We need a bench-top recirculating chiller for people who run small lasers, sensor heads and test chucks. It pumps water, or water with propylene glycol, round their equipment and holds it at a set temperature. It has to take away at least 200 W with the coolant at room temperature, and hold any setting from 10 to 40 C, so it must warm as well as cool. Give them at least 1 l/min and 0.3 l of coolant on board. Rooms are up to 25 C and 60 % humidity. Condensation and filling spills mustn't reach the mains parts.

It gets carried between benches in one hand and switched on straight away. Keep it under 9 kg dry and within 210 wide, 350 deep and 390 mm high, ports included. The carrying point must hold four times the filled weight. It runs on 100 to 240 V through a standard C14 inlet and shares a socket strip, so no more than 7 A at 100 V. Their hoses end in valved quick-coupling inserts of 6.4 mm bore, and the PC lead is USB-B. It has to meet IP20. People stand at the bench, so they must be able to read and set it from above.

We expect 3,000 a year, and parts plus labour should stay under 700 dollars. We're a plastics and sheet-metal shop. We have nobody who welds thin aluminium, and final assembly is two people with hand screwdrivers. Anything that's cheaper to buy ready-made, buy.

**Design reasoning**

**Where the heat goes**

The brief asks for 200 W of cooling, heating as well, and a unit that works straight after being carried. A small compressor would cool efficiently, but it needs a heater or a reversing circuit as well, and should stand after tilting. Peltier modules heat when the current is reversed and don't mind how they were carried. They cost more power, and the 7 A limit sets how hard I can drive them.

I take common 40 x 40 mm modules rated 17.5 V and 8.5 A. One pumps at most about half its rated power, 74 W, with no temperature difference, and nothing at about 68 K. With the sinks near 55 C and the coolant at 25 C, about 41 W is left. Four modules would give 165 W at best, which is too little. Eight need only 25 W each for the brief, and I expect about 30 W each, 240 W in all, at 5 A. Two strings of four at about 39 V take 2 x 39 x 5 = 390 W. At full rating the eight would take 1,190 W, or 12 A at 100 V, so the controller holds 5 A.

The air must therefore carry 240 + 390 = 630 W. I estimate 200 m3/h through the fins, which warms by 630 / 67 = 9 K.

**Fitting eight modules into 350 mm**

Eight modules in one layer need a plate and sink about 90 mm longer. Along the depth, that takes the body to about 400 mm. Across the width, the sink alone is near 200 mm before any fan. So I put four modules above a cold plate and four below, with a sink outside each bank.

The cold plate is 92 x 104 x 15 mm, with a milled serpentine 6 mm wide and lands of 4.5 mm. Each sink has 45 skived fins, 95 mm high at 2.7 mm pitch. The stack is 236 mm tall, and two 120 mm fans one above the other cover it. They stand on the outlet side, 17.5 mm behind the fins, so air is drawn evenly through a filter on the other side.

Six M4 screws pull the sinks together through disc springs. At 1.5 kN each, 9,000 N on 4 x 1,600 mm2 gives 1.4 MPa on the modules. The screws pass 2 mm clear of the plate, and shoulder washers centre them in the clear ears. One ear of each sink is tapped and the other clear, so the same sink serves top and bottom.

Copper would tolerate plain water in the plate, but it weighs three times as much and the 700 dollar limit goes against it. I use 6061 aluminium, brazed and then aged. The lid is 2 mm thick over the channel. Under 1.4 MPa from the modules it sees 1.4 x 6² / (2 x 2²) = 6 MPa, against about 170 MPa yield. The price of aluminium is that the coolant must carry an inhibitor.

**Keeping water and mains apart**

A folded duct round the sinks divides the body into three bays: water at the rear, air in the middle, electronics at the front. The supply and board sit behind the duct. Its feet leave the floor open below the fans, so a test must show that no water runs forward to the supply, which stands 6.5 mm above the floor. The mains inlet can't sit there, because it shares a side panel with the couplings. A moulded hood covers the inlet, its terminals and the earth stud, and drips leave through slots in the floor. With nuts in the panel, someone could fasten the inlet after a repair and leave the hood off. Drips could then reach live terminals and give a shock. So the panel has only clear holes, and both of the inlet's screws find their threads in two lugs of the hood. The lower lug sits under the inlet, so the hood can't be lifted off until the inlet is out. A slide in the hood's mould forms the lugs.

The tank stands above the pump and keeps it primed. Returning water rises in a 14 mm standpipe. At 3 l/min that is 50,000 / 154 = 325 mm/s, and bubbles leave 52 mm above the tank floor instead of beside the suction. The narrowest bore in my own pieces is 4.6 mm at the tank's spigots, where 1 l/min runs at 1 m/s.

Closed-cell foam covers the tank, hoses and cold plate. With coolant at 10 C in a 25 C room, 5 mm of foam on the tank's sides has a skin near 18 C. The dew point at 60 % humidity is 16.7 C.

**A body that is also the handle**

A folded case would need separate air collars, port frames and a carrying handle. At 3,000 a year, moulds pay for putting these into the housing. Two side shells in flame-retardant PC-ABS, 3 mm thick, carry the collars, the screw bosses and a finger pocket. They are pulled sideways from the mould with about 1 degree of draft. The cover is pulled upward and holds the trough for the filler cap.

The rounded underside of the grip is a separate liner, because the cover's mould can't form it. The hand presses the liner onto the cover's ribs, so its glue doesn't carry the unit. From there the load goes through two side screws into the shells, and through eight foot screws into the base.

Filled, the unit weighs 7.7 + 0.35 = 8.05 kg. Four times that is 316 N, and I design for 330 N to cover the water in the hoses and plate too. Each of the two cover lugs then takes 165 N on about 31 mm2 beside its insert, or 5 MPa. The grip also bends over the 155 mm between them. That stress is likely to govern and must be worked out before release.

The 3.5 inch touch display sits at 45 degrees on the front edge, readable from above. The USB-B port beside it opens through the side shell.

**What the shop can do**

With no welder for thin aluminium, the chassis is 1.5 mm 5052, laser cut, folded and screwed into clinch nuts. Bend radii equal the sheet thickness. The tank and its lid are moulded in PP and joined by hot plate. The sinks are skived and drilled, the barbs turned, and the flat foam pieces die cut. Skiving and the cold plate's furnace brazing need outside suppliers, still to be chosen.

I buy the modules, fans, magnet-drive pump, flow sensor, couplings, display and fused inlet. The 48 V, 500 W supply is bought enclosed, which costs less than developing one. The grille and the duct baffle are each used twice, which saves two tools or programs.

**Order on the bench**

The modules are greased and seated in the cold plate's foam in plain sight, then clamped between the sinks. This core slides into the duct, followed by baffles, fans and board. The whole engine drops onto the base, then the supply, and both are screwed from below. The pump follows, then the port panel, with its couplings tightened before the inlet blocks the socket. Next comes the hood, with the inlet's leads drawn out through the panel. They are pushed onto the inlet there, and it goes in and is screwed to the hood. Then come the outlet and suction hoses with the flow sensor, the shelf, the tank and the other three hoses. These three get their lagging after the leak test. The shells close from the sides, the cover and display come down on top, and the filter, grilles and cap go on last. Besides hand drivers, this takes a socket for the nuts, pincers for the hose clamps and a soldering iron for the links between modules and the cut-outs' tags. That is more than the brief's hand screwdrivers, and I have yet to ask whether the two people can have these tools.

**Check against the brief**

- Cooling of 200 W: to be tested; I expect 240 W.
- Settings from 10 to 40 C: to be tested. The control range is 5 to 45 C, but cooling power falls as the coolant gets colder.
- Flow of 1 l/min: to be tested with real loads. The pump gives 6 l/min free and 0.8 bar shut off; the pressure side is designed for 1.2 bar.
- Coolant of 0.3 l: met, 0.35 l.
- Water or glycol: met only with an inhibitor for aluminium. Plain water is missed. Unless you agree to the inhibitor, the plate, its lid and the barbs must change to copper.
- Size: met, about 187 wide over the couplings, 312 deep and 348 mm high.
- Mass: met, 7.7 kg dry.
- Carrying load: to be tested by a pull at 330 N on the finished housing.
- Mains: the bought supply takes 100 to 240 V. The current is met by calculation, 550 W / 100 V = 5.5 A, and stays under 7 A down to a power factor of 0.8.
- C14, 6.4 mm couplings and USB-B: met with bought parts.
- Reading and setting from above: met, the screen leans back 45 degrees.
- Ready straight after carrying: met for the modules; the pump's priming after a tilt is to be tested.
- IP20: to be confirmed with the probe. Grille slots are 4.8 mm wide, floor slots 3 and 2 mm.
- Condensation and spills: to be tested. The pump, flow sensor and couplings have no foam and will sweat. The tank lid has only 3 mm of foam. If the lid gets as cold as the coolant, its skin is near 16 C and can mist. The hood and floor drains are there for that.
- Cost of 700 dollars: not costed. Parts and labour must be added up before moulds are ordered. The aluminium plate, the bought supply and the repeated pieces serve it.

Two weak spots remain. Washing the filter means undoing six grille screws, and the mains inlet still lives in the wet bay, so the hood must always go back after a repair. The inlet can't be fastened without it.

design.py (build123d, millimetres) builds the pieces and their assembly, and ends with product, the parts list, where each made piece names the folder of its shop programs. Its other words: bodies: what moves as one, the first standing still; joins: how the copies of a body hold; joints: a tree, each at 0 in the pose drawn; holds_by: the pair that keeps a setting, or hand, or load; order: each copy with the way it comes from, and how far; show: about six seconds of the product at work; comes_out: pulls right out; beside: lies by the product; yearly: how many are made in a year; spec: the ratings, loads, sizes and flows of such a product; harnesses: wires and cables with their ends, holds and runs, cut to length; fills: oil, gas, sand, potting or vacuum in a vessel, not drawn. Part 1 of 3:

FILE: design.py
"""Thermoelectric recirculating chiller, 240 W. The rear stands at y = 0, the screen faces +y, air runs toward +x."""
from functools import cache
from math import cos, radians, sin, sqrt, tan

from build123d import *


X, Y, Z = Vector(1, 0, 0), Vector(0, 1, 0), Vector(0, 0, 1)
SIDES = (-1, 1)

# Housing
WALL, GAP, SEAM, DRAFT = 3, 0.3, 0.5, 1
HALF_W, BOW_R, BOW_Z = 87.5, 1760, 186
BASE_Z, FOOT_X, FOOT_Z, FOOT_TOP = 4, 84.5, 22, 32
RIM_X, TOP_R, TOP_Y, TOP_Z = 86, 1150, 145, 334
REAR_FOOT_Y, REAR_BOW, REAR_FLARE = -2, [(3, FOOT_TOP), (1, 140), (9, 311)], (-4, 380)
FRONT = [(302, -20), (309.5, 106), (293.5, 130), (293.5, 241), (316.5, 283), (316.5, 380)]
REAR_CROWN, FRONT_CROWN = (0, 1.2, 3), (7.5, 0, 7.5)
NOTCH_Z, NOTCH_X, NOTCH_LEAN = 286.5, 46.5, 13.5
KICK_TOP, STRIP_X = 105, 15
PANEL = Plane((0, 298, 262), x_dir=-X, z_dir=Y + Z)
BEZEL_CROWN, BEZEL_R, SURROUND_X, SCREEN_V, USB_V = 8, 750, 59, 54, 70
TROUGH_Z, TROUGH_X, TROUGH_LEAN = 294, 42, 9
GRIP_Y, GRIP_Z, POCKET_Z, POCKET_Y = 158, 334, 311, 198
GRIP_R, GRIP_W, POCKET_X = 6.5, 28, 49
LIP_Z = GRIP_Z - WALL + GRIP_R
LUG_X, LUG_T, LUG_W, PILOT, INSERT_D = 77.5, 4, 8.5, 2.4, 4
GRIP_LUG, KICK_LUG, BEZEL_LUGS = (174, 317.5), (292.5, 100), [(7, -8.5), (96.5, -19)]
SHOULDER_X, SHOULDER_Y, SHOULDER_Z = 66, 53, 329
TUBE = (19, 177)
FOOT_SCREW_Z, FOOT_SCREW_YS, REAR_SCREW_X, PIN_Y = 14, (45, 143, 246), 26, 23
PORT_Y, PORT_Z, PORT_W, PORT_H = 41.5, 90.5, 57, 105
GRILLE_W, GRILLE_T, GRILLE_Z, GRILLE_TOP, GRILLE_ARCH = 149, 2.9, 34, 292, 5
GRILLE_RIB_X, GRILLE_RIB_ZS = 79, (67, 89, 111, 133, 189, 211, 233, 257)
GRILLE_SCREWS = [(s * u, z) for u, z in ((67, 59), (70, 171), (67, 281)) for s in SIDES]
SLOT_W, SLOT_PITCH, SLOT_R, SLOTS = 4.8, 8.5, 1400, 7
NAME_H, NAME_T, NAME_R, NAME_ARC = 23, 0.5, 540, 13
LABEL, LABEL_W, LABEL_H = Plane((41, 3.6, 84), x_dir=X, z_dir=-Y).rotated((1, 0, 2)), 73, 97
DISPLAY_SCREWS = [(s * 49, SCREEN_V + t * 30) for s in SIDES for t in SIDES]
USB_SCREWS = [(66, USB_V + s * 15) for s in SIDES]
DISPLAY_W = -4.5

# Heat pump: a cold plate between two banks of four modules and two sinks
CORE = Vector(-20, 148, 161)
PLATE_W, PLATE_L, PLATE_T, LID_T = 92, 104, 15, 2.5
SEAT, SEAT_DEEP, RELIEF_D = 40.4, 0.5, 6
CHANNEL_W, CHANNEL_DEEP, CHANNEL_PITCH, CHANNEL_X, CHANNEL_R, PASSES = 6, 9.5, 10.5, 38, 5, 8
MODULE, MODULE_T, MODULE_PITCH, LEAD_X, LEAD_Y, LEAD_Z = 40, 4, 45, 16, 38, 1.2
BARB_Z, SOCKET_D, SOCKET_L, BORE = -1, 8, 6, 4.8
PLATE_PORTS = [s * MODULE_PITCH / 2 for s in SIDES]  # barbs in the rear edge, thermistor and cut-out in the front one
SINK_W, SINK_L, SINK_T, EAR_T, EAR_RELIEF = 108, 122, 12, 11, 1
FIN_L, FIN_T, FIN_H, FIN_PITCH, FINS = 88, 0.8, 95, 2.7, 45
SINK_Z = PLATE_T / 2 - SEAT_DEEP + MODULE_T
CLAMP_X, CLAMP_YS, SINK_SCREW_X, PROBE_X = 50, (-36, 0, 36), 30, 14
SINK_TAPS = [*[(u * SINK_SCREW_X, s, 3, 2.5) for u in SIDES for s in SIDES], *[(u * PROBE_X, 1, 4, 3.3) for u in SIDES]]
FOAM_W, FOAM_T, THIN_FOAM = 95.5, 5, 3
FAN, FAN_T, FAN_HOLES, FAN_BORE = 120, 32, 105, 116  # 120 mm fan frame
FAN_ZS = [CORE.Z + s * 61 for s in SIDES]
AIR_W, AIR_H, COLLAR_X, FILTER_T, FILTER_BARS = 125, 246, 71, 4, (-88, -55, 55, 88)

# Chassis
SHEET, CLINCH_D, WIDE_CLINCH_D, CLEAR_D = 1.5, 4.2, 5.4, 3.6
DECK = BASE_Z + SHEET
BASE_X, BASE_REAR, BASE_FRONT, BASE_TAB, KICK_SCREW_X = FOOT_X - WALL, 1.9, 288, 34, 26
DUCT_PLAY = 0.3  # each side of the core as it slides in; the screws spring the legs shut
DUCT_MOUTH, DUCT_WEB, DUCT_TOP, DUCT_HALF = -70.5, 40, 298, SINK_L / 2 + DUCT_PLAY + SHEET
FRONT_LEG, REAR_LEG = CORE.Y + DUCT_HALF, CORE.Y - DUCT_HALF
DUCT_FEET = [(x, CORE.Y + s * 70) for x in (-58, -18, 22) for s in SIDES]
BAY_SLOT_ZS = (96, 240)
BAFFLE_Z, BAFFLE_SCREW, BAFFLE_SCREW_X = 118.5, 9, 24
EARTH, EARTH_STEP = Vector(-30, 22, DECK + SHEET), 4.7  # a toothed washer, a lug and a nut for each of two wires
GROMMETS = [(-42, -1), (-42, 1), (8, -1), (8, 1)]
GROMMET_Z, GROMMET_D = 19, 15
PANEL_X, PANEL_TOP, PANEL_STANDOFF, PANEL_SCREWS = -77.5, 145, 12, [(-63, 40), (-63, 134)]
PANEL_Y = REAR_LEG + SHEET - PANEL_STANDOFF
PANEL_REAR, PANEL_REACH, PANEL_FEET = 10, -21, [(-66, 19), (-43, 19)]
INLET_Y, INLET_Z, INLET_EARS, ROCKER_Z = 28.5, 92, 43.5, 117
COUPLING_Y, COUPLING_D, SUPPLY_Z, RETURN_Z = 56.5, 17.5, 59, 86
HOOD_X, HOOD_REAR, HOOD_FRONT, HOOD_TOP, HOOD_T, HOOD_FALL = -17.5, 8, 42.9, 150.5, 1.6, 3
HOOD_LAP_Z, HOOD_EAR, HOOD_SCREWS = 126, 2.2, [(-9.5, 17), (-9.5, 35)]
HOOD_LUGS = [(PANEL_X + SHEET + 0.2, INLET_Y, INLET_Z + s * INLET_EARS) for s in SIDES]  # the inlet's screws find their threads only here
BOARD = Plane((-9, FRONT_LEG - SHEET + 10, 242), x_dir=-X, z_dir=Y)
BOARD_W, BOARD_H, BOARD_T = 120, 104, 1.6
BOARD_HOLES = [(u, v) for u in (-35, 54) for v in (-46, 46)]
PSU_LIFT = 8
PSU, PSU_SIZE = Vector(0, 255, BASE_Z + PSU_LIFT), (130, 52, 86)
PSU_SCREWS = [(s * 55, t * 17) for s in SIDES for t in SIDES]

# Water circuit
NECK_Y, NECK_D, NECK_PITCH, NECK_THREAD, NECK_TOP = 47, 38, 4.23, 12, 323  # 38 mm bottle thread
CAP_D, CAP_H, CAP_T, CAP_RIBS, RIB_H, LINER_T = 44.6, 26, 2.5, 72, 0.25, 1.5
CAP_SKIRT = CAP_H - CAP_T - LINER_T - NECK_THREAD
LINER_Z = NECK_TOP - 0.3 * LINER_T
TANK_SCREWS = [(s * 24.5, t * 16) for s in SIDES for t in SIDES]
TANK_W, TANK_L, TANK_Z, TANK_H, TANK_WALL = 120, 60, 217, 64, 2.5
STUB_D, STUB_L, STANDPIPE_D, STANDPIPE_H = 8, 8, 14, 52
GASKET_D, GASKET_T = 51, 4
NECK_H = NECK_TOP - TANK_Z - TANK_H
NECK_PLAIN = NECK_H - NECK_THREAD - 2
PUMP, PUMP_SCREWS = Vector(46, 42, DECK), [(-22, 22), (22, 22), (22, -22), (-30, 2)]
PUMP_H = 40
PUMP_OUT = Vector(-9, -19, PUMP_H)
RETURN_X, RETURN_RISE, FLOAT_X, GLAND_H = 24, 51, -30, 1.6
HOSE_D, HOSE_BORE, SPIGOT = 11, 6.4, 14
HOSE_R = 3.5 * HOSE_D  # three diameters inside each bend
BARB_Y, COUPLING_X = CORE.Y - PLATE_L / 2 - 10, PANEL_X + 16
COLD_IN, COLD_OUT = (Vector(CORE.X + x, BARB_Y, CORE.Z + BARB_Z) for x in PLATE_PORTS)
SENSOR_R, SENSOR_PORT, SENSOR_LEAN = 13, 18, 26
SENSOR = Plane(Pos(COLD_OUT.X, COUPLING_Y, SUPPLY_Z) * Rot(X=90 + SENSOR_LEAN))
HOSES = {
    "Suction hose": [(PUMP.X, PUMP.Y, TANK_Z - STUB_L), PUMP + Z * PUMP_H],
    "Pressure hose": [PUMP + PUMP_OUT, (PUMP.X + PUMP_OUT.X, PUMP.Y + PUMP_OUT.Y, COLD_IN.Z), (COLD_IN.X, PUMP.Y + PUMP_OUT.Y, COLD_IN.Z), COLD_IN],
    "Supply hose": [COLD_OUT, SENSOR.origin + SENSOR.y_dir * (COLD_OUT.Z - SUPPLY_Z) / cos(radians(SENSOR_LEAN)), SENSOR.origin + SENSOR.y_dir * SENSOR_PORT],
    "Return hose": [(COUPLING_X, COUPLING_Y, RETURN_Z), (RETURN_X - RETURN_RISE, COUPLING_Y, RETURN_Z), (RETURN_X, COUPLING_Y, RETURN_Z + RETURN_RISE), (RETURN_X, COUPLING_Y, TANK_Z - STUB_L)],
    "Outlet hose": [SENSOR.origin - X * SENSOR_PORT, (COUPLING_X, COUPLING_Y, SUPPLY_Z)],
}

# Hose and cord, coiled beside it: diameter, radius of the coil, radius of the bundle
HOSE_COIL, CORD_COIL, TWIST_D = (9.5, 91, 6.6), (7, 54, 6.8), 1.2


# ---------------------------------------------------------------- features

def cut(*solids):
    add(list(solids), mode=Mode.SUBTRACT)


def keep(solid):
    add(solid, mode=Mode.INTERSECT)


def block(x0, x1, y0, y1, z0, z1):
    return Solid.make_box(x1 - x0, y1 - y0, z1 - z0, Plane((x0, y0, z0)))


def rod(at, way, d, length, draft=0):
    """A pin, boss or hole that narrows along its way by the draft."""
    plane = Plane(at, z_dir=way)
    if draft:
        return Solid.make_cone(d / 2, d / 2 - length * tan(radians(draft)), length, plane)
    return Solid.make_cylinder(d / 2, length, plane)


def prism(plane, points, start, end):
    return Solid.extrude(plane.offset(start) * Face(Wire.make_polygon(points)), plane.z_dir * (end - start))


def pad(plane, w, h, r, length, draft=0):
    """A rounded rectangle that narrows from its plane by the draft."""
    less = length * tan(radians(draft))
    with BuildPart() as p:
        for height, inset in ((0, 0), (length, less)):
            with BuildSketch(plane.offset(height)):
                RectangleRounded(w - 2 * inset, h - 2 * inset, max(r - inset, 0.5))
        loft(ruled=True)
    return p.part


def turned(points):
    return Solid.revolve(Plane.XZ * Face(Wire.make_polygon(points)), 360, Axis.Z)


def bent(plane, points, start, end):
    """Sheet along a middle line, with an inside bend radius of one thickness."""
    with BuildPart() as p:
        with BuildSketch(plane.offset(start)):
            with BuildLine():
                FilletPolyline(points, radius=1.5 * SHEET)
            trace(line_width=SHEET)
        extrude(amount=end - start, dir=plane.z_dir)
    return p.part


def lug(at, toward, length, width=LUG_W):
    """A drafted lug with a hole for an insert; it runs from behind a shell's screw boss toward its own piece."""
    way = -X if at[0] > 0 else X
    with BuildPart() as p:
        add(pad(Plane(Vector(at) + way * (LUG_T / 2 + 0.05) - toward * width / 2, x_dir=X, z_dir=toward), LUG_T - 0.1, width, 0.6, length, -0.55))
        cut(rod(at, way, INSERT_D, LUG_T + 1))
    return p.part


def pilot(at, way, depth, d=PILOT):
    return rod(at, way, d, depth, 0.55)


def facing(at, way):
    return Plane(at, z_dir=way).location


# ---------------------------------------------------------------- the housing's surfaces, each at a depth under the skin

def side_x(z, depth=0):
    return HALF_W - BOW_R + sqrt((BOW_R - depth) ** 2 - (z - BOW_Z) ** 2)


@cache
def barrel(depth):
    """The bowed side with its foot."""
    knee = FOOT_TOP - depth / 6
    with BuildPart() as p:
        with BuildSketch(Plane.XZ.offset(30)):
            with BuildLine():
                bow = ThreePointArc([(side_x(z, depth), z) for z in (knee, BOW_Z, 370)])
                Polyline(bow @ 1, (0, 370), (0, -10), (FOOT_X - depth, -10), (FOOT_X - depth, FOOT_Z - depth / 6), bow @ 0)
            make_face()
        extrude(amount=370, dir=Y)
    return p.part


@cache
def rear(depth):
    with BuildSketch() as outline:
        with BuildLine():
            bow = ThreePointArc(REAR_BOW)
            Polyline(bow @ 1, REAR_FLARE, (360, 380), (360, -20), (REAR_FOOT_Y, -20), (REAR_FOOT_Y, FOOT_Z), bow @ 0)
        make_face()
        if depth:
            offset(amount=-depth, kind=Kind.INTERSECTION)
    return Solid.make_loft([Pos(x, y) * (Plane.YZ * outline.wire()) for x, y in zip((-1, 45, 91), REAR_CROWN)])


@cache
def front(depth):
    with BuildSketch() as outline:
        Polygon(*FRONT, (-50, 380), (-50, -20), align=None)
        if depth:
            offset(amount=-depth, kind=Kind.INTERSECTION)
    return Solid.make_loft([Pos(x, -y) * (Plane.YZ * outline.wire()) for x, y in zip((-90, 0, 90), FRONT_CROWN)])


def arched(section):
    """A cross section, measured from the shells' rim, swept along the arch of the top."""
    axis = Axis((0, TOP_Y, TOP_Z - TOP_R), X)
    return Solid.revolve((Pos(0, TOP_Y, TOP_Z) * (Plane.XZ * section)).rotate(axis, -10), 20, axis)


@cache
def crown(depth):
    """The cover's top: chamfered rims, shoulders and a raised, crowned middle."""
    half = [(85.8 - depth, -20), (85.4 - depth, 2.5 - depth / 2), (81 - depth / 3, 5.5 - depth), (58 - depth / 3, 9 - depth), (56 - depth / 3, 10.5 - depth)]
    with BuildSketch() as section:
        with BuildLine():
            sides = Polyline(*half[::-1], *[(-x, z) for x, z in half])
            ThreePointArc(sides @ 1, (0, 13.5 - depth), sides @ 0)
        make_face()
    return arched(section.face())


def over_rim(lift):
    return arched(Face(Wire.make_polygon([(-RIM_X - 25, lift - 3), (-55, lift + 3.7), (55, lift + 3.7), (RIM_X + 25, lift - 3), (RIM_X + 25, 70), (-RIM_X - 25, 70)])))


def over_bezel(depth):
    """All above the bezel's crowned face, in the frame of the sloping panel."""
    with BuildPart() as p:
        with BuildSketch(Plane.XZ.offset(60)):
            with BuildLine():
                arc = ThreePointArc([(x, BEZEL_CROWN - BEZEL_R + sqrt((BEZEL_R - depth) ** 2 - x * x)) for x in (-125, 0, 125)])
                Polyline(arc @ 1, (125, 150), (-125, 150), arc @ 0)
            make_face()
        extrude(amount=240, dir=Y)
    return p.part


def vee(half, z, lean, y0, y1):
    top = half + (360 - z) * tan(radians(lean))
    return prism(Plane.XZ, [(-half, z), (half, z), (top, 360), (-top, 360)], -y1, -y0)


def sole(reach):
    """All under a shell's drafted lower edge."""
    return prism(Plane.XZ, [(-1, -20), (reach, -20), (reach, BASE_Z + 0.8 - reach / 100), (-1, BASE_Z + 0.81)], -330, 30)


def notch():
    """Where the cover's trough comes through a shell's rear wall."""
    return prism(Plane.XZ, [(-1, NOTCH_Z - 0.5), (NOTCH_X, NOTCH_Z), (NOTCH_X + 80 * tan(radians(NOTCH_LEAN)), NOTCH_Z + 80), (-1, NOTCH_Z + 80)], -20, 30)


@cache
def skin(depth):
    """Half of the body, flared along the top and along the sloping panel."""
    flare = [(40, 10), (RIM_X + 2 - depth, 10), (RIM_X - 7 - depth, -35), (40, -35)]
    with BuildPart() as p:
        add(barrel(depth))
        add(arched(Face(Wire.make_polygon(flare))))
        add(PANEL * prism(Plane.XZ, [(-x, w) for x, w in flare], -135, 40))
        keep(rear(depth))
        keep(front(depth))
    return p.part


def grille_outline(grow):
    half, top = GRILLE_W / 2 + grow, GRILLE_TOP + grow
    with BuildPart() as p:
        with BuildSketch(Plane((60, CORE.Y, 0), x_dir=Y, z_dir=X)) as s:
            with BuildLine():
                arch = ThreePointArc((half, top), (0, top + GRILLE_ARCH), (-half, top))
                Polyline(arch @ 1, (-half, GRILLE_Z - grow), (half, GRILLE_Z - grow), arch @ 0)
            make_face()
            fillet(s.vertices(), 3 + grow)
        extrude(amount=35, dir=X)
    return p.part


@cache
def trough(depth):
    """The hollow along the cover; its floor rises toward the grip."""
    floor = [(-5, TROUGH_Z), (70, TROUGH_Z), (84, TROUGH_Z + 12), (GRIP_Y - 2, POCKET_Z)]
    with BuildPart() as p:
        with BuildSketch(Plane.YZ) as s:
            Polygon(*[(y, z - depth) for y, z in floor[:3]], (GRIP_Y - 2 - depth / 11.5, POCKET_Z - depth), (GRIP_Y + 0.7, 342), (GRIP_Y + 14, 357), (-5, 357), align=None)
            fillet(s.vertices().filter_by_position(Axis.X, 60, 90) + s.vertices().filter_by_position(Axis.Y, 341, 343), 12)
        extrude(amount=70, both=True)
        keep(vee(TROUGH_X + depth - 10 * tan(radians(TROUGH_LEAN)), TROUGH_Z - 10, TROUGH_LEAN, -10, 170))
        fillet([e for e in p.edges() if max(v.Z for v in e.vertices()) < POCKET_Z + 1 and abs(e.center().X) > 30], 2 + depth)
    return p.part


# ---------------------------------------------------------------- housing

SHELL_SCREWS = [GRIP_LUG, KICK_LUG, *[tuple(PANEL.from_local_coords((0, v, w)))[1:] for v, w in BEZEL_LUGS]]


@cache
def shell():
    """What both shells share, drawn on the +x side."""
    with BuildPart() as ledge:
        add(grille_outline(WALL))
        cut(barrel(2 * WALL - 0.5))
        add(pad(Plane((COLLAR_X, CORE.Y, CORE.Z), x_dir=Y, z_dir=X), AIR_W + 4.4, AIR_H + 4.4, 4.2, 17, -DRAFT))  # air collar
        add([rod((side_x(z) - 9, CORE.Y + u, z), X, 8, 9.5, -DRAFT) for u, z in GRILLE_SCREWS])
    with BuildPart() as inside:
        for x, t in ((GAP, 1.6), (90, 3.3)):  # finger pocket under the grip
            with BuildSketch(Plane.YZ.offset(x)) as s:
                y0, y1, z0, z1 = GRIP_Y - t / 2, POCKET_Y, POCKET_Z - 2, 330 + t / 2
                Polygon((y0, z0 - t / 2), (y1 + t / 2, z0 - t / 2), (y1 + t / 2, z1), (y1 - t / 2, z1), (y1 - t / 2, z0 + t / 2), (y0, z0 + t / 2), align=None)
                fillet(s.vertices().sort_by_distance((y1 + t, z0 - t))[0], 10 + t / 2)
                fillet(s.vertices().sort_by_distance((y1 - t / 2, z0 + t / 2))[0], 10 - t / 2)
        loft(ruled=True)
        add(ledge.part)
        add([rod((LUG_X, y, z), X, 9.6, 12, -DRAFT) for y, z in SHELL_SCREWS])
        add(rod((0, *TUBE), X, 9.6, 90, -0.55))
        add(pad(Plane((SHOULDER_X - 5, SHOULDER_Y, SHOULDER_Z - 2.05), x_dir=Y, z_dir=X), 12, 3.9, 1, 28, -0.55))
        for z in (150, 220):  # ribs that back the front strip
            add(pad(Plane((STRIP_X + 1, 287, z), x_dir=Y, z_dir=X), 16, 1.3, 0.6, 74, -0.55))
        cut(prism(Plane.XY, [(0, 287.8), (STRIP_X + 7, 288), (STRIP_X + 7, 300), (0, 300)], 140, 230))
        keep(skin(WALL / 2))
    with BuildPart() as kick_room:
        add(prism(Plane.XZ, [(-1, 0), (95, 0), (95, KICK_TOP + 0.95), (-1, KICK_TOP + 0.05)], -320, -285))
        cut(front(WALL + 0.8))
    with BuildPart() as recess:
        add(grille_outline(GAP))
        cut(barrel(GRILLE_T))
    with BuildPart() as p:
        add(skin(0))
        cut(skin(WALL))
        cut(block(-1, SEAM, -10, 14, -20, 380) - rear(WALL / 2))
        add(inside.part)
        cut(sole(95))
        cut(over_rim(0))
        cut(PANEL * over_bezel(WALL + GAP))
        cut(notch())
        cut(block(-1, STRIP_X + GAP, 270, 330, 0, 300))
        cut(kick_room.part)
        cut(recess.part)
        cut(pad(Plane((COLLAR_X - 2, CORE.Y, CORE.Z), x_dir=Y, z_dir=X), AIR_W + 0.4, AIR_H + 0.4, 2.2, 20, -DRAFT))
        cut(*[rod((side_x(z) - 9.5, CORE.Y + u, z), X, INSERT_D, 9) for u, z in GRILLE_SCREWS])
        cut(*[rod((LUG_X + 2.5, y, z), X, 6.4, 10, -DRAFT) for y, z in SHELL_SCREWS])
        cut(*[rod((LUG_X - 1, y, z), X, 3.4, 4) for y, z in SHELL_SCREWS])
        cut(rod((SHOULDER_X, SHOULDER_Y, SHOULDER_Z + 1), -Z, INSERT_D, 6))
        cut(*[facing((FOOT_X, y, FOOT_SCREW_Z), X) * countersink(3) for y in FOOT_SCREW_YS])
        cut(facing((REAR_SCREW_X, BASE_REAR - WALL, FOOT_SCREW_Z), -Y) * countersink(3))
    return p.part


def countersink(d):
    return turned([(0, 1), (d, 1), (d, 0), (d / 2 + 0.3, 0.3 - d / 2), (d / 2 + 0.3, -WALL - 0.5), (0, -WALL - 0.5)])


def make_fan_shell():
    with BuildPart() as p:
        add(shell())
        add(prism(LABEL, [(-38.5, -49.8), (50, -50.8), (50, 50.8), (-38.5, 49.8)], -2.7, 0) & skin(WALL / 2))  # keeps the wall behind the label
        cut(rod((8, *TUBE), X, 6.2, 85, -0.55))
        cut(pilot((0, *TUBE), X, 9))
        cut(pad(LABEL, LABEL_W + 1, LABEL_H + 1, 4.5, 3, -3))
    return p.part


def make_port_shell():
    port = Plane((PANEL_X - GAP, PORT_Y, PORT_Z), x_dir=Y, z_dir=-X)
    with BuildPart() as collar:
        add(pad(port, PORT_W + 3, PORT_H + 3, 4.5, 10, -DRAFT))
        keep(barrel(WALL / 2).mirror(Plane.YZ))
    with BuildPart() as p:
        add(shell().mirror(Plane.YZ))
        add(collar.part)
        for z in FILTER_BARS:  # they keep the filter off the fins
            add(pad(Plane((-COLLAR_X, CORE.Y, CORE.Z + z), x_dir=Y, z_dir=-X), AIR_W + 2, 2.4, 0.6, 2.8, DRAFT))
        cut(pad(port.offset(-1), PORT_W, PORT_H, 3, 12, -DRAFT))
        cut(PANEL * pad(Plane((78, USB_V, -10.5), x_dir=Y, z_dir=X), 24, 15, 2, 10, -DRAFT))
        cut(rod((-2.5, *TUBE), -X, 6.1, 90, -0.55))
        cut(rod((0, *TUBE), -X, 3.4, 3), rod((-80, PIN_Y, FOOT_SCREW_Z), -X, 13, 6, -DRAFT))
    return p.part


def cover_end(inset, proud):
    """The cover's rear wall, which fills the notch of the shells and follows their flare."""
    with BuildPart() as p:
        add(crown(0))
        keep(over_rim(inset))
        add(vee(NOTCH_X - 0.8 * inset, NOTCH_Z + 0.2 + inset, NOTCH_LEAN, 0, 20) & block(-70, 70, 0, 20, 280, 333))
        keep(prism(Plane.YZ, [(12.5, 280), (13.2, 345), *[(y - proud, z) for y, z in ((8.8, 345), (8.8, 328), (11, 311), (8.5, 280))]], -90, 90))
    return p.part


def finger_opening():
    return prism(Plane.YZ, [(GRIP_Y - 3.5, 300), (180, 300), (180, LIP_Z), (GRIP_Y - 0.2, LIP_Z)], -60, 60)


def make_cover():
    with BuildPart() as under:
        add(trough(WALL))
        cut(finger_opening())
        add(rod((0, NECK_Y, TROUGH_Z - WALL), Z, GASKET_D + 1, WALL, -DRAFT))  # a flat seat for the gasket
        add(prism(Plane.YZ, [(GRIP_Y - 1, LIP_Z), (GRIP_Y + 3.3, LIP_Z), (GRIP_Y + 3.6, 341), (GRIP_Y + 8, 347), (GRIP_Y - 1, 347)], -50, 50))
        for y in (GRIP_LUG[0] - 4.5, GRIP_LUG[0], GRIP_LUG[0] + 4.5):  # ribs that the liner bears on
            half = [(50, GRIP_Z), (LUG_X - 1, GRIP_Z - 4), (LUG_X + 6, 349)]
            add(prism(Plane.YZ, [(y - 0.9, GRIP_Z - 5), (y + 0.9, GRIP_Z - 5), (y + 1.15, 350), (y - 1.15, 350)], -84, 84) & prism(Plane.XZ, [(s * x, z) for s in SIDES for x, z in half[::s]], -300, 0))
        add(prism(Plane.YZ, [(POCKET_Y + y, z) for y, z in ((2, 327), (3.5, 327), (3.8, 350), (1.7, 350))], -60, 60) & vee(POCKET_X + 3, 326, DRAFT, 190, 210))  # laps the pocket's front wall
        pocket = [(GRIP_Y - 5, POCKET_Z), *[(POCKET_Y + y, z) for y, z in ((-10, POCKET_Z), (-4.5, 313.5), (-2, 319), (-1.8, 332), (2.7, 332), (2.7, 350))], (GRIP_Y - 5.5, 350)]
        for s in SIDES:
            wall = [(s * (POCKET_X + x), z) for x, z in ((0.4, POCKET_Z - 1), (1.7, POCKET_Z - 1), (2.1, 349), (0, 349))]  # shuts the pocket's end
            add(prism(Plane.XZ, wall, -210, -150) & prism(Plane.YZ, pocket, -60, 60))
            add(lug((s * LUG_X, *GRIP_LUG), Z, 30, 12))
            add(rod((s * SHOULDER_X, SHOULDER_Y, SHOULDER_Z), Z, 11.4, 12, -DRAFT))
        cut(block(-90, 90, -10, 240, 325, 380) - crown(WALL / 2))
    with BuildPart() as p:
        add(crown(0))
        cut(crown(WALL))
        keep(over_rim(GAP))
        add(under.part)
        cut(block(-90, 90, -60, 12, 270, 380), PANEL * over_bezel(WALL + GAP))
        add(cover_end(GAP, 0))
        add(cover_end(2, 0.8))
        cut(trough(0))
        for s in SIDES:
            bevel = Face(Wire.make_polygon([(s * 40, y, z) for y, z in ((6, 334), (13, 341.5), (6, 341.5))]))
            cut(Solid.extrude(bevel, (s * 50, 0, -8.3)))
            cut(rod((s * SHOULDER_X, SHOULDER_Y, SHOULDER_Z + 2.5), Z, 7.6, 12, -DRAFT))
            cut(rod((s * SHOULDER_X, SHOULDER_Y, SHOULDER_Z), Z, 3.6, 3))
        cut(rod((0, NECK_Y, TROUGH_Z - 4), Z, NECK_D + 3, 5))
        cut(*[Pos(x, NECK_Y + y, TROUGH_Z - 0.3) * countersink(2.5) for x, y in TANK_SCREWS])
    return p.part


def make_grip_liner():
    """The grip's rounded underside; z = 0 on its seam with the cover."""
    with BuildPart() as p:
        with BuildSketch(Plane.YZ):
            SlotOverall(GRIP_W, 2 * GRIP_R)
            SlotOverall(GRIP_W - 2 * WALL, 2 * (GRIP_R - WALL), mode=Mode.SUBTRACT)
        extrude(amount=POCKET_X, both=True)
        keep(pad(Plane((0, 0, 0), x_dir=X, z_dir=-Z), 2 * POCKET_X - GAP, 2 * GRIP_W, 1, GRIP_R + 1, DRAFT))
    return p.part


def bezel_outline(half=RIM_X + 0.5, low=-1, sag=4, length=30):
    """The bezel or its surround, seen square to the panel; the top edge is arched like the cover."""
    with BuildPart() as p:
        for w, less in ((-5, 0), (length - 5, length * tan(radians(DRAFT)))):
            x, top = half - less, 109 - less
            with BuildSketch(Plane.XY.offset(w)) as s:
                with BuildLine():
                    arch = ThreePointArc((x, top - x * x / 750), (0, top), (-x, top - x * x / 750))
                    sill = ThreePointArc((-x, low + less), (0, low + less - sag), (x, low + less))
                    Line(arch @ 1, sill @ 0)
                    Line(sill @ 1, arch @ 0)
                make_face()
                fillet(s.vertices(), 2 - less)
        loft(ruled=True)
    return p.part


def bezel_window():
    return pad(Plane((0, SCREEN_V, 0)), 109, 78, 3, 10, -DRAFT)


def make_bezel():
    with BuildPart() as under:
        add([lug((s * LUG_X, v, w), Z, 10 - w) for s in SIDES for v, w in BEZEL_LUGS])
        add([rod((u, v, DISPLAY_W), Z, 6, 12, -DRAFT) for u, v in USB_SCREWS])
        cut(over_bezel(WALL / 2))
    with BuildPart() as p:
        add(bezel_outline())
        keep(over_bezel(WALL))
        cut(over_bezel(0))
        add(under.part)
        cut((Pos(0, 0.5) * bezel_outline(SURROUND_X + GAP, 8.2, 2)) & over_bezel(WALL / 2))
        cut(bezel_window())
        cut(*[pilot((u, v, DISPLAY_W), Z, 8.5) for u, v in USB_SCREWS])
    return p.part


def funnel(grow):
    """The sloping sides round the screen."""
    with BuildPart() as p:
        for w, more in ((0, grow), (12, grow + 10)):
            with BuildSketch(Plane((0, SCREEN_V, w))):
                RectangleRounded(72 + 2 * more, 54 + 2 * more, 1 + grow)
        loft(ruled=True)
    return p.part


def make_surround():
    with BuildPart() as p:
        add(bezel_outline(SURROUND_X, 9, 2))
        keep(over_bezel(WALL / 2))
        add(funnel(2.8))
        add([rod((u, v, DISPLAY_W), Z, 6, 12, -DRAFT) for u, v in DISPLAY_SCREWS])
        cut(over_bezel(-1), funnel(0))
        cut(pad(Plane((0, SCREEN_V, 0)), 73, 55, 1.5, 2))
        cut(*[pilot((u, v, DISPLAY_W), Z, 9) for u, v in DISPLAY_SCREWS])
    return p.part


def band(half):
    return prism(Plane.XY, [(-half, 280), (half, 280), (half - 0.4, 320), (0.4 - half, 320)], 0, 290)


def make_front_strip():
    with BuildPart() as flanges:  # they lie behind the shells
        add([band(STRIP_X + 6) & front(WALL + 0.1), band(STRIP_X) & front(WALL / 2)])
        keep(block(-30, 30, 280, 300, 137, 234))
        cut(front(WALL + 2), band(STRIP_X - 2))
    with BuildPart() as p:
        add(band(STRIP_X))
        keep(front(0))
        cut(front(WALL), block(-20, 20, 280, 320, 0, KICK_TOP + GAP))
        cut(PANEL * over_bezel(WALL + GAP))
        add(flanges.part)
    return p.part


def kick_face(depth):
    """The kick panel's face with its sunk field."""
    with BuildPart() as field:
        for y, half, top in ((311, 71, 53), (293, 68, 48)):
            with BuildSketch(Plane.XZ.offset(depth - y)):
                Rectangle(2 * half + 1.8 * depth, 2 * top + 1.8 * depth)
        loft(ruled=True)
        cut(front(depth + 3.5))
    with BuildPart() as p:
        add(front(depth))
        cut(field.part)
    return p.part


def make_kick_panel():
    with BuildPart() as behind:
        for s in SIDES:
            add(lug((s * LUG_X, *KICK_LUG), Y, 18))
            add(rod((s * KICK_SCREW_X, BASE_FRONT, FOOT_SCREW_Z), Y, 6, 16, -DRAFT))
        add(pad(Plane((0, BASE_FRONT - 3.5, DECK + 0.5), x_dir=X, z_dir=Y), 2 * BASE_X - 3, 1.5, 0.6, 18, -0.55))  # a sill shuts the floor up to the base
        cut(pad(Plane((0, BASE_FRONT + 0.5, DECK), x_dir=X, z_dir=-Y), 2 * BASE_TAB + 1, 6, 0.6, 5, -DRAFT))
        keep(kick_face(WALL / 2))
    with BuildPart() as p:
        add(prism(Plane.XZ, [(-BASE_X, BASE_Z), (BASE_X, BASE_Z), (RIM_X - 0.3, KICK_TOP), (0.3 - RIM_X, KICK_TOP)], -315, -285))
        fillet(p.edges().filter_by(Axis.Y), 2)
        keep(kick_face(0))
        cut(kick_face(WALL))
        add(behind.part)
        cut(*[pilot((s * KICK_SCREW_X, BASE_FRONT, FOOT_SCREW_Z), Y, 8.6) for s in SIDES])
    return p.part


def make_grille():
    """Two fields of slots, bowed like brackets round a short middle one; its origin is on the middle line."""
    with BuildSketch() as slots:
        for k in range(1, SLOTS + 1):
            outer, last = k >= SLOTS - 1, k == SLOTS
            for low, high in ((45 + 6 * last, 154 - 9 * outer), (167 + 10 * outer, 283 - k * k / 10 - 8 * last)):
                arc = Edge.make_three_point_arc(*[(k * SLOT_PITCH - SLOT_R + sqrt(SLOT_R ** 2 - (z - 172) ** 2), z) for z in (low + 2.4, (low + high) / 2, high - 2.4)])
                SlotArc(arc, SLOT_W)
        mirror(about=Plane.YZ)
        for low, high in ((118, 154), (167, 238)):
            with Locations((0, (low + high) / 2)):
                SlotOverall(high - low, SLOT_W - 0.8, rotation=90)
    with BuildPart() as p:
        add(Pos(0, -CORE.Y) * (grille_outline(0) & barrel(0)))
        cut(Pos(0, -CORE.Y) * barrel(GRILLE_T))
        extrude(Plane.YZ * slots.sketch, amount=95, dir=X, mode=Mode.SUBTRACT)
        for z in GRILLE_RIB_ZS:  # ribs behind the bars keep a finger from spreading them
            half = [(GRILLE_RIB_X, 1.1), (side_x(z, GRILLE_T + GAP), 1.25), (side_x(z, GRILLE_T - GAP), 1.25), (side_x(z, GRILLE_T / 2), 1.15)]
            add(prism(Plane.XZ, [(x, z + s * t) for s in SIDES for x, t in half[::s]], 0.4 - AIR_W / 2, AIR_W / 2 - 0.4))
        cut(*[facing((side_x(z) - 0.3, u, z), X) * countersink(3) for u, z in GRILLE_SCREWS])
    return p.part


def make_label(w, h, r):
    with BuildPart() as p:
        with BuildSketch():
            RectangleRounded(w, h, r) if r else Circle(w / 2)
        extrude(amount=0.2)
    return p.part


def make_rating_label():
    return make_label(LABEL_W, LABEL_H, 4)


def make_name_plate():
    """Rolled to the kick panel's crown."""
    with BuildPart() as p:
        with BuildSketch(Plane.YZ):
            Rectangle(NAME_H, NAME_T, align=(Align.CENTER, Align.MIN))
        revolve(axis=Axis((0, 0, -NAME_R), Y), revolution_arc=NAME_ARC)
    return p.part


def make_seal_label():
    return make_label(14, 14, 0)


def make_port_label():
    return make_label(18, 30, 1.5)


def make_filter():
    with BuildPart() as p:
        with BuildSketch():
            RectangleRounded(AIR_W + 2, AIR_H + 2, 3)  # squeezed into the air collar
        extrude(amount=FILTER_T)
    return p.part


def make_fan_gasket():
    """It seals the fans in their air collar, so that no exhaust comes back into the housing."""
    with BuildPart() as p:
        with BuildSketch():
            RectangleRounded(AIR_W + 4.2, AIR_H + 4.2, 4.1)  # the collar squeezes its rim by over a quarter
            with Locations([(0, z - CORE.Z) for z in FAN_ZS]):
                Circle(FAN_BORE / 2, mode=Mode.SUBTRACT)
                with GridLocations(FAN_HOLES, FAN_HOLES, 2, 2):
                    Circle(3.8, mode=Mode.SUBTRACT)
        extrude(amount=FILTER_T)
    return p.part


# ---------------------------------------------------------------- chassis

def through(at, way, d):
    return rod(Vector(at) - way * 2 * SHEET, way, d, 4 * SHEET)


RIM_SCREWS = [*[(Vector(s * BASE_X, y, FOOT_SCREW_Z), X * s) for s in SIDES for y in FOOT_SCREW_YS], *[(Vector(s * REAR_SCREW_X, BASE_REAR, FOOT_SCREW_Z), -Y) for s in SIDES]]
DECK_SCREWS = [*[(PUMP.X + x, PUMP.Y + y) for x, y in PUMP_SCREWS], *HOOD_SCREWS]


def make_base():
    z, top, x = BASE_Z + SHEET / 2, FOOT_SCREW_Z + 6.5, BASE_X - SHEET / 2
    y0, y1 = BASE_REAR + SHEET / 2, BASE_FRONT - SHEET / 2
    with BuildPart() as p:
        add(bent(Plane.XZ, [(-x, top), (-x, z), (x, z), (x, top)], 4 - BASE_FRONT, -5 - BASE_REAR))
        add(bent(Plane.YZ, [(y0, top), (y0, z), (y1, z), (y1, top)], -BASE_TAB, BASE_TAB))
        cut(*[through(at, way, CLINCH_D) for at, way in RIM_SCREWS], through((-BASE_X, PIN_Y, FOOT_SCREW_Z), X, WIDE_CLINCH_D))
        cut(*[through((s * KICK_SCREW_X, BASE_FRONT, FOOT_SCREW_Z), Y, CLEAR_D) for s in SIDES])
        cut(*[through((x, y, DECK), Z, CLINCH_D) for x, y in DECK_SCREWS], through(EARTH - Z * SHEET, Z, 4))
        cut(*[through((x, PSU.Y + y, DECK), Z, WIDE_CLINCH_D) for x, y in PSU_SCREWS], *[through((x, y, DECK), Z, 4) for x, y in PANEL_FEET + DUCT_FEET])
        with BuildSketch(Plane.XY.offset(BASE_Z)):
            with Locations((-12, 58)), GridLocations(9, 0, 5, 1):  # drains under the water bay
                SlotOverall(20, 3, rotation=90)
            with Locations((0, PSU.Y)), GridLocations(4, 26, 25, 2):  # room air comes in under the supply
                SlotOverall(23, 2, rotation=90)
        extrude(amount=SHEET, mode=Mode.SUBTRACT)
    return p.part


BAFFLE_SCREWS = [(CORE + (u * BAFFLE_SCREW_X, s * DUCT_HALF, t * (BAFFLE_Z + BAFFLE_SCREW)), Y * s) for t in SIDES for s in SIDES for u in SIDES]
SINK_SCREWS = [(CORE + (u * SINK_SCREW_X, s * DUCT_HALF, t * (SINK_Z + SINK_T / 2)), Y * s) for s in SIDES for t in SIDES for u in SIDES]
BOARD_SCREWS = [BOARD.from_local_coords((u, v, 0)) for u, v in BOARD_HOLES]


def make_duct():
    """A U round the sinks: its web carries the fans, its front leg the board."""
    half, web, z = DUCT_HALF - SHEET / 2, DUCT_WEB + SHEET / 2, DECK + SHEET / 2
    with BuildPart() as p:
        add(bent(Plane.XY, [(x, CORE.Y + y) for x, y in ((DUCT_MOUTH, -half), (web, -half), (web, half), (DUCT_MOUTH, half))], 34, DUCT_TOP))
        for s in SIDES:
            add(bent(Plane.YZ, [(CORE.Y + s * half, 36), (CORE.Y + s * half, z), (CORE.Y + s * 76, z)], DUCT_MOUTH, 30))
        with BuildSketch(Plane((DUCT_WEB, CORE.Y, 0), x_dir=Y, z_dir=X)):
            with Locations([(0, z) for z in FAN_ZS]):
                Circle(FAN_BORE / 2)
                with GridLocations(FAN_HOLES, FAN_HOLES, 2, 2):
                    Circle(WIDE_CLINCH_D / 2)
        extrude(amount=SHEET, mode=Mode.SUBTRACT)
        with BuildSketch(Plane(CORE, x_dir=X, z_dir=-Y)):  # window for barbs, leads and sensors
            RectangleRounded(86, 25, 2)
        extrude(amount=70, both=True, mode=Mode.SUBTRACT)
        cut(Pos(CORE) * block(-60, -30, -70, 0, -12.5, 12.5))  # the barbs slide in from the mouth
        with BuildSketch(Plane.XZ.offset(-CORE.Y)):
            with Locations((CORE.X, CORE.Z)):  # for the sensors on the sinks
                RectangleRounded(2 * PROBE_X + 16, 50, 7)
            with Locations([(CORE.X + FIN_L / 2 + 5, z) for z in BAY_SLOT_ZS]):  # the fans draw about 6 l/s through the electronics bay
                RectangleRounded(10, 76, 3)
        extrude(amount=70, dir=Y, mode=Mode.SUBTRACT)
        cut(*[through(at, way, CLEAR_D) for at, way in BAFFLE_SCREWS], *[through(at, way, 4) for at, way in SINK_SCREWS])
        cut(*[through((x, y, DECK), Z, CLINCH_D) for x, y in DUCT_FEET])
        cut(*[through((x, CORE.Y + s * half, GROMMET_Z), Y, GROMMET_D) for x, s in GROMMETS])
        cut(*[through((at.X, CORE.Y + half, at.Z), Y, CLINCH_D) for at in BOARD_SCREWS])
        cut(*[through((x, CORE.Y - half, z), Y, WIDE_CLINCH_D) for x, z in PANEL_SCREWS])
    return p.part


def make_baffle():
    y, z = (SINK_L - SHEET) / 2, SHEET / 2
    with BuildPart() as p:
        add(bent(Plane.YZ, [(-y, 14.5), (-y, z), (y, z), (y, 14.5)], DUCT_MOUTH - CORE.X, BAFFLE_SCREW_X + 14))
        add(block(0, DUCT_WEB - SHEET - CORE.X, 3 - y, y - 3, 0, SHEET))  # narrower where the duct's legs can't spring
        cut(*[through((u * BAFFLE_SCREW_X, s * y, BAFFLE_SCREW), Y, CLINCH_D) for u in SIDES for s in SIDES])
    return p.part


def make_port_panel():
    """Its rear leg takes the push of the plugs down to the base, and its foot lies on the earth stud."""
    x, y, leg, z = PANEL_X + SHEET / 2, PANEL_Y - SHEET / 2, PANEL_REAR + SHEET / 2, DECK + SHEET / 2
    with BuildPart() as p:
        add(bent(Plane.XY, [(PANEL_REACH, leg), (x, leg), (x, y), (-54, y)], 34, PANEL_TOP))
        add(bent(Plane.YZ, [(leg, 36), (leg, z), (29, z)], PANEL_X + 5.5, PANEL_REACH))
        cut(*[through((u, v, DECK), Z, CLINCH_D) for u, v in PANEL_FEET], through(EARTH, Z, 5))
        cut(*[through((u, leg, v), Y, 7) for u, v in PANEL_SCREWS])  # for the driver
        with BuildSketch(Plane.YZ.offset(PANEL_X)):
            with Locations((INLET_Y, INLET_Z)):
                RectangleRounded(26.6, 72.6, 1)
                with GridLocations(0, 2 * INLET_EARS, 1, 2):
                    Circle(CLEAR_D / 2)  # no threads here, so that the inlet can't be fastened without the hood
            with Locations((COUPLING_Y, SUPPLY_Z), (COUPLING_Y, RETURN_Z)):
                Circle(9)
        extrude(amount=SHEET, mode=Mode.SUBTRACT)
        cut(*[through((x, PANEL_Y, z), Y, 4) for x, z in PANEL_SCREWS])
        cut(block(PANEL_X, PANEL_X + 3.5, PANEL_Y - 4.5, PANEL_Y, 30, 66))  # clears the grille's ledge
    return p.part


def hood_room(depth):
    """The hood's body; its roof falls away from the panel."""
    with BuildPart() as p:
        start = PANEL_X - 10
        top = Plane(((start + HOOD_X) / 2, (HOOD_REAR + HOOD_FRONT) / 2, HOOD_TOP + 1), x_dir=X, z_dir=-Z)
        add(pad(top, HOOD_X - start - 2 * depth, HOOD_FRONT - HOOD_REAR - 2 * depth, 4 - depth, HOOD_TOP + 1 - DECK, -DRAFT))
        split(bisect_by=Plane((PANEL_X, 0, HOOD_TOP - depth)).rotated((0, HOOD_FALL, 0)), keep=Keep.BOTTOM)
        fillet(p.faces().sort_by(Axis.Z)[-1].edges(), HOOD_T + 0.6 - depth)
    return p.part


def make_mains_hood():
    """With the port panel it shuts the inlet, its terminals and the earth stud off from the water."""
    with BuildPart() as p:
        add(hood_room(0))
        add(pad(Plane((HOOD_X + 6, (HOOD_REAR + HOOD_FRONT) / 2, DECK)), 13, 26, 2, HOOD_EAR, DRAFT))
        cut(hood_room(HOOD_T))
        cut(prism(Plane.XZ, [(-150, 0), (PANEL_X + 3.2, 0), (PANEL_X + SHEET + GAP, PANEL_TOP + 0.5), (PANEL_X - 2.5, PANEL_TOP + 0.5), (PANEL_X - 2.7, 155), (-150, 155)], -60, 0))
        cut(prism(Plane.YZ, [(0, 0), (PANEL_REAR + 1.3, 0), (PANEL_REAR, HOOD_LAP_Z), (0, HOOD_LAP_Z)], -90, 0))  # below the lap, the panel's leg is its rear wall
        cut(prism(Plane.XZ, [(GROMMETS[0][0] + x, z) for x, z in ((-8, 0), (8, 0), (6, 24), (-6, 24))], -60, -35))  # the loom leaves at the floor
        cut(*[rod((x, y, DECK), Z, 4, HOOD_EAR) for x, y in HOOD_SCREWS])
        add([lug(HOOD_LUGS[0], Y, 19.75), lug(HOOD_LUGS[1], Z, 18)])  # the lower one, under the inlet, keeps the hood on until the inlet is out
    return p.part


def make_tank_shelf():
    """It hangs on the duct and carries the tank under the cover's screws."""
    back, lip, z = REAR_LEG - SHEET / 2, NECK_Y - TANK_L / 2 - FOAM_T, TANK_Z - FOAM_T - SHEET / 2
    with BuildPart() as p:
        add(bent(Plane.YZ, [(lip, z + 14), (lip, z), (back, z), (back, DUCT_TOP)], 2 - TANK_W / 2, TANK_W / 2 - 2))
        cut(*[through(at, way, CLEAR_D) for at, way in BAFFLE_SCREWS[4:6]])
        cut(through((FLOAT_X, NECK_Y, z), Z, 18), *[through((x, NECK_Y + y, z), Z, STUB_D + 2.5) for x, y in TANK_PORTS])
        cut(block(-TANK_W / 2, FLOAT_X, NECK_Y - 4, NECK_Y + 4, z - SHEET, z + SHEET))  # the level switch's leads slip in from the side
    return p.part


# ---------------------------------------------------------------- heat pump

def channel_path():
    """Corners of the serpentine, from the inlet to the outlet."""
    rows, port = [(k - (PASSES - 1) / 2) * CHANNEL_PITCH for k in range(PASSES)], MODULE_PITCH / 2
    path = [(-port, rows[0]), (-CHANNEL_X, rows[0])]
    for k, y in enumerate(rows[1:]):
        path += [(-CHANNEL_X, y), (CHANNEL_X - CHANNEL_PITCH, y)][::-1 if k % 2 else 1]
    return [(-port, rows[0] - 7), *path[:-1], (CHANNEL_X, rows[-1]), (CHANNEL_X, rows[0]), (port, rows[0]), (port, rows[0] - 7)]


def seats(plane):
    """Four flat seats that locate the modules, with relieved corners."""
    with BuildSketch(plane) as s:
        with GridLocations(MODULE_PITCH, MODULE_PITCH, 2, 2):
            Rectangle(SEAT, SEAT)
            with GridLocations(SEAT - 4, SEAT - 4, 2, 2):
                Circle(RELIEF_D / 2)
    extrude(s.sketch, SEAT_DEEP, -plane.z_dir, mode=Mode.SUBTRACT)


def make_cold_plate():
    top = PLATE_T / 2 - LID_T
    with BuildPart() as p:
        with BuildSketch(Plane.XY.offset(top)):
            Rectangle(PLATE_W, PLATE_L)
        extrude(amount=LID_T - PLATE_T)
        with BuildSketch(Plane.XY.offset(top)):
            with BuildLine():
                FilletPolyline(channel_path(), radius=CHANNEL_R)
                offset(amount=CHANNEL_W / 2)
            make_face()
        extrude(amount=-CHANNEL_DEEP, mode=Mode.SUBTRACT)
        for s in SIDES:
            cut(rod((s * MODULE_PITCH / 2, -PLATE_L / 2, BARB_Z), Y, SOCKET_D, SOCKET_L + 2))
        cut(*[rod((x, PLATE_L / 2, BARB_Z), -Y, d, depth) for x in PLATE_PORTS for d, depth in ((4, 7.5), (3.3, 9.5))])
        seats(Plane.YX.offset(PLATE_T / 2))
    return p.part


def make_plate_lid():
    with BuildPart() as p:
        with BuildSketch():
            RectangleRounded(PLATE_W, PLATE_L, 1)
        extrude(amount=LID_T)
        seats(Plane.XY.offset(LID_T))
    return p.part


BARB = [(3, 24), (3.8, 20.5), (3.8, 20), (3.4, 19), (3.4, 10), (4.5, 10), (5, 9.5), (5, 0), (SOCKET_D / 2 - 0.04, 0), (SOCKET_D / 2 - 0.04, 0.4 - SOCKET_L), (SOCKET_D / 2 - 0.44, -SOCKET_L)]  # for hose of 6.4 bore


def make_barb():
    with BuildPart() as p:
        with BuildSketch(Plane.XZ):
            Polygon(*BARB, (BORE / 2, BARB[-1][1]), (BORE / 2, BARB[0][1]), align=None)
        revolve()
    return p.part

def make_sink():
    """One ear is tapped and the other clear, so that the same sink serves above and below."""
    with BuildPart() as p:
        with BuildSketch():
            Rectangle(SINK_W, SINK_L - 2 * EAR_RELIEF)
        extrude(amount=EAR_T)
        with BuildSketch():
            Rectangle(FIN_L, SINK_L)
        extrude(amount=SINK_T)
        with BuildSketch(Plane.XY.offset(SINK_T)):
            with GridLocations(0, FIN_PITCH, 1, FINS):
                Rectangle(FIN_L, FIN_T)
        extrude(amount=FIN_H)
        cut(*[rod((s * CLAMP_X, y, 0), Z, d, EAR_T) for s, d in ((1, 4), (-1, 5)) for y in CLAMP_YS])
        cut(*[rod((x, s * SINK_L / 2, SINK_T / 2), -Y * s, d, depth) for x, s, size, drill in SINK_TAPS for d, depth in ((size, 8), (drill, 11))])
    return p.part


def make_foam():
    with BuildPart() as p:
        with BuildSketch():
            RectangleRounded(FOAM_W, PLATE_L, 1)
            with GridLocations(MODULE_PITCH, MODULE_PITCH, 2, 2):
                Rectangle(MODULE, MODULE, mode=Mode.SUBTRACT)
        extrude(amount=FOAM_T)
    return p.part


def make_side_foam():
    with BuildPart() as p:
        with BuildSketch():
            RectangleRounded(PLATE_L, 2 * (SINK_Z - FOAM_T), 0.5)
        extrude(amount=THIN_FOAM)
    return p.part


def make_end_foam():
    """From sink to sink, snug round the barbs or the sensors."""
    with BuildPart() as p:
        with BuildSketch():
            RectangleRounded(PLATE_W + 2 * THIN_FOAM, 2 * SINK_Z + 0.5, 0.5)
            with Locations([(x, BARB_Z) for x in PLATE_PORTS]):
                Circle(5, mode=Mode.SUBTRACT)
        extrude(amount=FOAM_T)
    return p.part


# ---------------------------------------------------------------- water circuit

def spigot(at, way):
    """A beaded spigot for hose of 6.4 bore, without its own bore."""
    return facing(at, way) * turned([(0, -1.5), (3.5, -1.5), (3.3, SPIGOT - 4), (3.47, SPIGOT - 3), (3.1, SPIGOT), (0, SPIGOT)])


TANK_PORTS = [(PUMP.X, PUMP.Y - NECK_Y), (RETURN_X, COUPLING_Y - NECK_Y)]


def tank_room(depth):
    with BuildPart() as p:
        add(pad(Plane((0, 0, TANK_H), x_dir=X, z_dir=-Z), TANK_W - 2 * depth, TANK_L - 2 * depth, 12 - depth, TANK_H - depth, DRAFT))
        fillet(p.edges().group_by(Axis.Z)[0], 4 - depth)
    return p.part


def make_tank():
    with BuildPart() as p:
        add(tank_room(0))
        for x, y in TANK_PORTS:
            add([rod((x, y, -STUB_L), Z, STUB_D, STUB_L + 1, -DRAFT), spigot((x, y, -STUB_L), -Z)])
        cut(tank_room(TANK_WALL))
        mouth = (*TANK_PORTS[1], TANK_WALL + STANDPIPE_H)  # the return's standpipe vents the loop as it fills, and slows 3 l/min to 0.3 m/s
        add(rod(mouth, -Z, STANDPIPE_D + 2.6, STANDPIPE_H + 1, -0.55))
        cut(rod(mouth, -Z, STANDPIPE_D, STANDPIPE_H, 0.55))
        add(pad(Plane((PUMP.X - 10, PUMP.Y - NECK_Y, 20), x_dir=X, z_dir=-Z), 12, 1.3, 0.6, 19, -0.55))  # a vane against swirl at the suction
        cut(*[rod((x, y, -STUB_L - SPIGOT), Z, BORE - 0.2, STUB_L + SPIGOT + TANK_WALL + 1, -0.55) for x, y in TANK_PORTS])
        add(rod((FLOAT_X, 0, TANK_WALL), Z, 17, GLAND_H, 3))  # the switch seats on this rim and squeezes its ring by a fifth
        cut(rod((FLOAT_X, 0, TANK_WALL), Z, 13.2, GLAND_H, -3), rod((FLOAT_X, 0, 0), Z, 8.4, TANK_WALL))
    return p.part


def make_tank_lid():
    boss = TROUGH_Z - WALL - TANK_Z - TANK_H
    with BuildPart() as p:
        add(pad(Plane.XY, TANK_W, TANK_L, 12, TANK_WALL, DRAFT))
        down, lip = Plane((0, 0, 0), x_dir=X, z_dir=-Z), 2 * TANK_WALL + 0.4
        add(pad(down, TANK_W - lip, TANK_L - lip, 9.3, 2.5, 3) - pad(down, TANK_W - lip - 3.4, TANK_L - lip - 3.4, 7.6, 2.5, -3))  # locates the weld
        add([rod((0, 0, 0), Z, NECK_D, NECK_H), rod((0, 0, NECK_PLAIN), -Z, NECK_D, NECK_PLAIN, -0.55)])
        rim = boss - 0.7 * GASKET_T  # squeezes the gasket against the cover
        add(rod((0, 0, rim), -Z, NECK_D + 9, rim - 1, -DRAFT) - rod((0, 0, rim), -Z, NECK_D + 5, rim - 1, DRAFT))
        add([rod((x, y, boss), -Z, 6, boss - 1, -DRAFT) for x, y in TANK_SCREWS])
        cut(rod((0, 0, 0), Z, NECK_D - 7.6, NECK_H, 0.55))
        cut(*[pilot((x, y, boss), -Z, 8.5, 2) for x, y in TANK_SCREWS])
    return p.part


def make_tank_jacket():
    """Closed-cell foam keeps the skin above the dew point."""
    with BuildPart() as p:
        add(tank_room(-FOAM_T))
        cut(tank_room(0))
        extrude(p.faces().sort_by(Axis.Z)[-1], TANK_WALL)  # up round the lid's edge
        cut(rod((FLOAT_X, 0, -FOAM_T), Z, 15, FOAM_T, -DRAFT), *[rod((x, y, -FOAM_T), Z, STUB_D + 0.2, FOAM_T, -DRAFT) for x, y in TANK_PORTS])
    return p.part


def make_lid_foam():
    with BuildPart() as p:
        with BuildSketch():
            RectangleRounded(TANK_W + 2 * THIN_FOAM, TANK_L + 2 * THIN_FOAM, 12 + THIN_FOAM)
            RectangleRounded(NECK_D + 18, NECK_D + 10, 8, mode=Mode.SUBTRACT)
        extrude(amount=THIN_FOAM)
    return p.part


def make_cap():
    r = CAP_D / 2
    with BuildPart() as p:
        with BuildSketch(Plane.XZ) as s:
            Polygon((0, 0), (r + 0.2, 0), (r + 0.15, 2), (r - 0.6, 2), (r - 0.9, CAP_H), (0, CAP_H), align=None)
            fillet(s.vertices().sort_by_distance((r, CAP_H))[0], 1.5)
        revolve()
        for z, middle in ((2, r - 0.2), (CAP_H - 2, r - 0.5)):  # rounded ribs
            wave = [Vector(middle + RIB_H / 2 * sin(radians(90 * k)), 0).rotate(Axis.Z, 90 * k / CAP_RIBS) for k in range(4 * CAP_RIBS + 1)]
            with BuildSketch(Plane.XY.offset(z)):
                make_face([Edge.make_three_point_arc(*wave[k:k + 3]) for k in range(0, 4 * CAP_RIBS, 2)])
        loft(ruled=True)
        cut(rod((0, 0, 0), Z, NECK_D, CAP_H - CAP_T), rod((0, 0, 0), Z, NECK_D + 0.8, CAP_SKIRT, DRAFT))
    return p.part
